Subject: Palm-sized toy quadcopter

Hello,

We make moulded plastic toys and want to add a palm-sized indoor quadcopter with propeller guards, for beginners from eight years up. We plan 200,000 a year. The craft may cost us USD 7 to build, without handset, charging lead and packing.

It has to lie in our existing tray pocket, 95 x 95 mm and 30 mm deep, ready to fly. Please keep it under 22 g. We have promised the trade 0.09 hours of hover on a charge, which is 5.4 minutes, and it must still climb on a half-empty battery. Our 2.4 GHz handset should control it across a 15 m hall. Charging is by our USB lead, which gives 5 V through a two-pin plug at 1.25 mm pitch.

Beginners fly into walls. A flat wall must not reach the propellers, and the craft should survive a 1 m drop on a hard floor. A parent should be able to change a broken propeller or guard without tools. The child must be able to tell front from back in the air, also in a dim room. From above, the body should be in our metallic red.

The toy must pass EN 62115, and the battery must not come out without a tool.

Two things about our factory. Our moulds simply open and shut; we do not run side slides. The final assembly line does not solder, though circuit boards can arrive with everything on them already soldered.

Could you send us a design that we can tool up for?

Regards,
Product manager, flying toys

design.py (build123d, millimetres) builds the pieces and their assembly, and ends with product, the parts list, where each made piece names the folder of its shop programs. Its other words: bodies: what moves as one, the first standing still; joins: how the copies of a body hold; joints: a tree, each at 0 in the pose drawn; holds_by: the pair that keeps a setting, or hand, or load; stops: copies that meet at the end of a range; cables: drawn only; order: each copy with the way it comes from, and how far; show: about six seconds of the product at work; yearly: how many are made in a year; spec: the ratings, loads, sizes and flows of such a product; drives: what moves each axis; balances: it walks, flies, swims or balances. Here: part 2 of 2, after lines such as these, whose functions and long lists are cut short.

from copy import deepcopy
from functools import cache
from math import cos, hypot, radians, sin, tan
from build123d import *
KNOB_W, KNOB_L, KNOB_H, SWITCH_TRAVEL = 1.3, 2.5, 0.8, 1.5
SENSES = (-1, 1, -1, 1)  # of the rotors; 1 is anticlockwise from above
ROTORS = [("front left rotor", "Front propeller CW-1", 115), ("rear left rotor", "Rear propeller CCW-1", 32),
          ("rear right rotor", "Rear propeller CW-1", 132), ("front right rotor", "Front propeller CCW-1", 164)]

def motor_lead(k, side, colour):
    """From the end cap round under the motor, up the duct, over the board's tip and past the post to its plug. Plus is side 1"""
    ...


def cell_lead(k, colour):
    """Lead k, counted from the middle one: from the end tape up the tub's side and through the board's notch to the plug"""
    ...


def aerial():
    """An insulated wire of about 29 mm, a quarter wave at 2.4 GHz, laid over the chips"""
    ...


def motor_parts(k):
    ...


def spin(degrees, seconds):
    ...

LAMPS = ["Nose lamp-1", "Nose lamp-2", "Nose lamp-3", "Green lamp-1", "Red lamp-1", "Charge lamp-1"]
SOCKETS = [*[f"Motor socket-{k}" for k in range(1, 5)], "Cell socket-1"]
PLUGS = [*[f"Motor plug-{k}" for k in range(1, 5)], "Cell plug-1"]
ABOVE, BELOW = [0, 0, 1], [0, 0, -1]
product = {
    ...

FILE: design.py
    # Direct drive, 0.56 mN m an ampere. Hover takes 30400 rpm, 0.21 mN m and 0.46 A a motor. Full throttle on a half-empty cell
    # (3.7 V behind 0.25 ohm, so 3.0 V on the rail) gives 38800 rpm, 0.36 mN m, 0.71 A and 7.8 gf a rotor, 1.6 times the weight; a full cell gives twice the weight.
    # The peak is that of the controller's limit of 0.9 A.
    "drives": [{"joint": name, "by": [f"Motor can-{k + 1}", f"Motor shaft-{k + 1}"], "rated": 0.00036, "peak": 0.00046, "speed": 233000, "brake": False}
               for k, (name, _, _) in enumerate(ROTORS)],
    "balances": True,
    # Rails
    #   VBAT  3.7 V, 3.75 A at most: the cell, by two red and two black leads to the socket J1; the yellow lead is its thermistor's.
    #   VUSB  5 V, 150 mA: a USB lead in the socket J2, for the charger U5. This charges from 0 to 45 C only, ends by current or by its timer,
    #         and lights the yellow charge lamp through Q7 until then. VUSB also holds Q5 off, so that nothing runs or draws on the cell while the lead is in.
    #   VSW   3.7 V, 2.9 A at full throttle and 3.65 A at the limit: VBAT through the load transistor Q5, which the slide switch SW1 turns on and off.
    #   +2V8  2.8 V, 30 mA: regulator U4 from VSW, for the controller U1, the radio U2 and the gyro and accelerometer U3.
    # Loads
    #   Motors 1 to 4: transistors Q1 to Q4 with flywheel diodes D1 to D4, by two leads and a plug each to the sockets J3 to J6;
    #   red on plus with blue turns clockwise, white on plus with black anticlockwise. There are no brakes, encoders or fans.
    #   U1 reads each motor's current in every pulse, on the shunts R17 to R20, and shortens the pulses to keep it to 0.9 A. A standing rotor takes
    #   pulses of 2.9 to 3.4 A for a quarter of the time at most, and the four motors are pulsed in turn, so that the cell gives no more than that.
    #   A rotor that still stands after 0.3 s, its winding 5 K warmer, stops all four until the throttle is closed.
    #   Nose lamps, 3 x 8 mA: transistor Q6. Green, red and, while the craft is on, yellow lamp: three pins of U1. Aerial: the wire at J7.
    "cables": [
        *[motor_lead(k, side, colour) for k, sense in enumerate(SENSES)
          for side, colour in zip((1, -1), ("white", "black") if sense > 0 else ("red", "blue"))],
        *[cell_lead(k, colour) for k, colour in enumerate(("black", "black", "yellow", "red", "red"), -2)],
        aerial(),
    ],
    "order": [
        {"group": "electronics", "steps": [
            {"put": ["Flight board-1"]},
            *[{"put": [name], "from": BELOW, "travel": 5} for name in LAMPS],
            {"put": ["Switch body-1", "Switch knob-1"], "from": BELOW, "travel": 5},
            {"put": ["Charge socket-1"], "from": BELOW, "travel": 6},
            {"put": SOCKETS, "from": ABOVE, "travel": 5},
        ]},
        {"put": ["Lower frame-1"]},
        {"put": ["Cell-1"], "from": ABOVE, "travel": 14},  # its plug hangs out over the rim
        {"put": ["Cell pad-1"], "from": ABOVE, "travel": 6},
        {"put": ["@electronics"], "from": ABOVE, "travel": 8},  # on to the frame's four pins
        *[{"put": motor_parts(k), "from": ABOVE, "travel": 15} for k in range(4)],  # the leads follow in the duct, past the board's tip
        {"put": PLUGS[:-1], "from": ABOVE, "travel": 3},
        {"put": PLUGS[-1:], "from": ABOVE, "travel": 3},  # the cell is connected last, with the switch off
        {"put": ["Top shell-1"], "from": ABOVE, "travel": 14},
        {"put": [f"Screw-{k}" for k in range(1, 5)], "from": BELOW, "travel": 20},
        {"put": [f"Guard-{k}" for k in range(1, 5)], "from": ABOVE, "travel": 8},
        {"put": [prop for _, prop, _ in ROTORS], "from": ABOVE, "travel": 8},
    ],
    "show": [{"move": {"power switch": SWITCH_TRAVEL}, "seconds": 0.4}, {"move": {"power switch": 0}, "seconds": 0.4}, {"light": True, "seconds": 0.6},
             spin(360, 1.2), spin(1440, 1.4), spin(3960, 2)],
    "spec": {
        "size": [82, 82, 26],
        "grams": 19,
        "volts": 3.7,
        "watts": 4.8,  # in hover
        "run_hours": 0.09,
    },
}
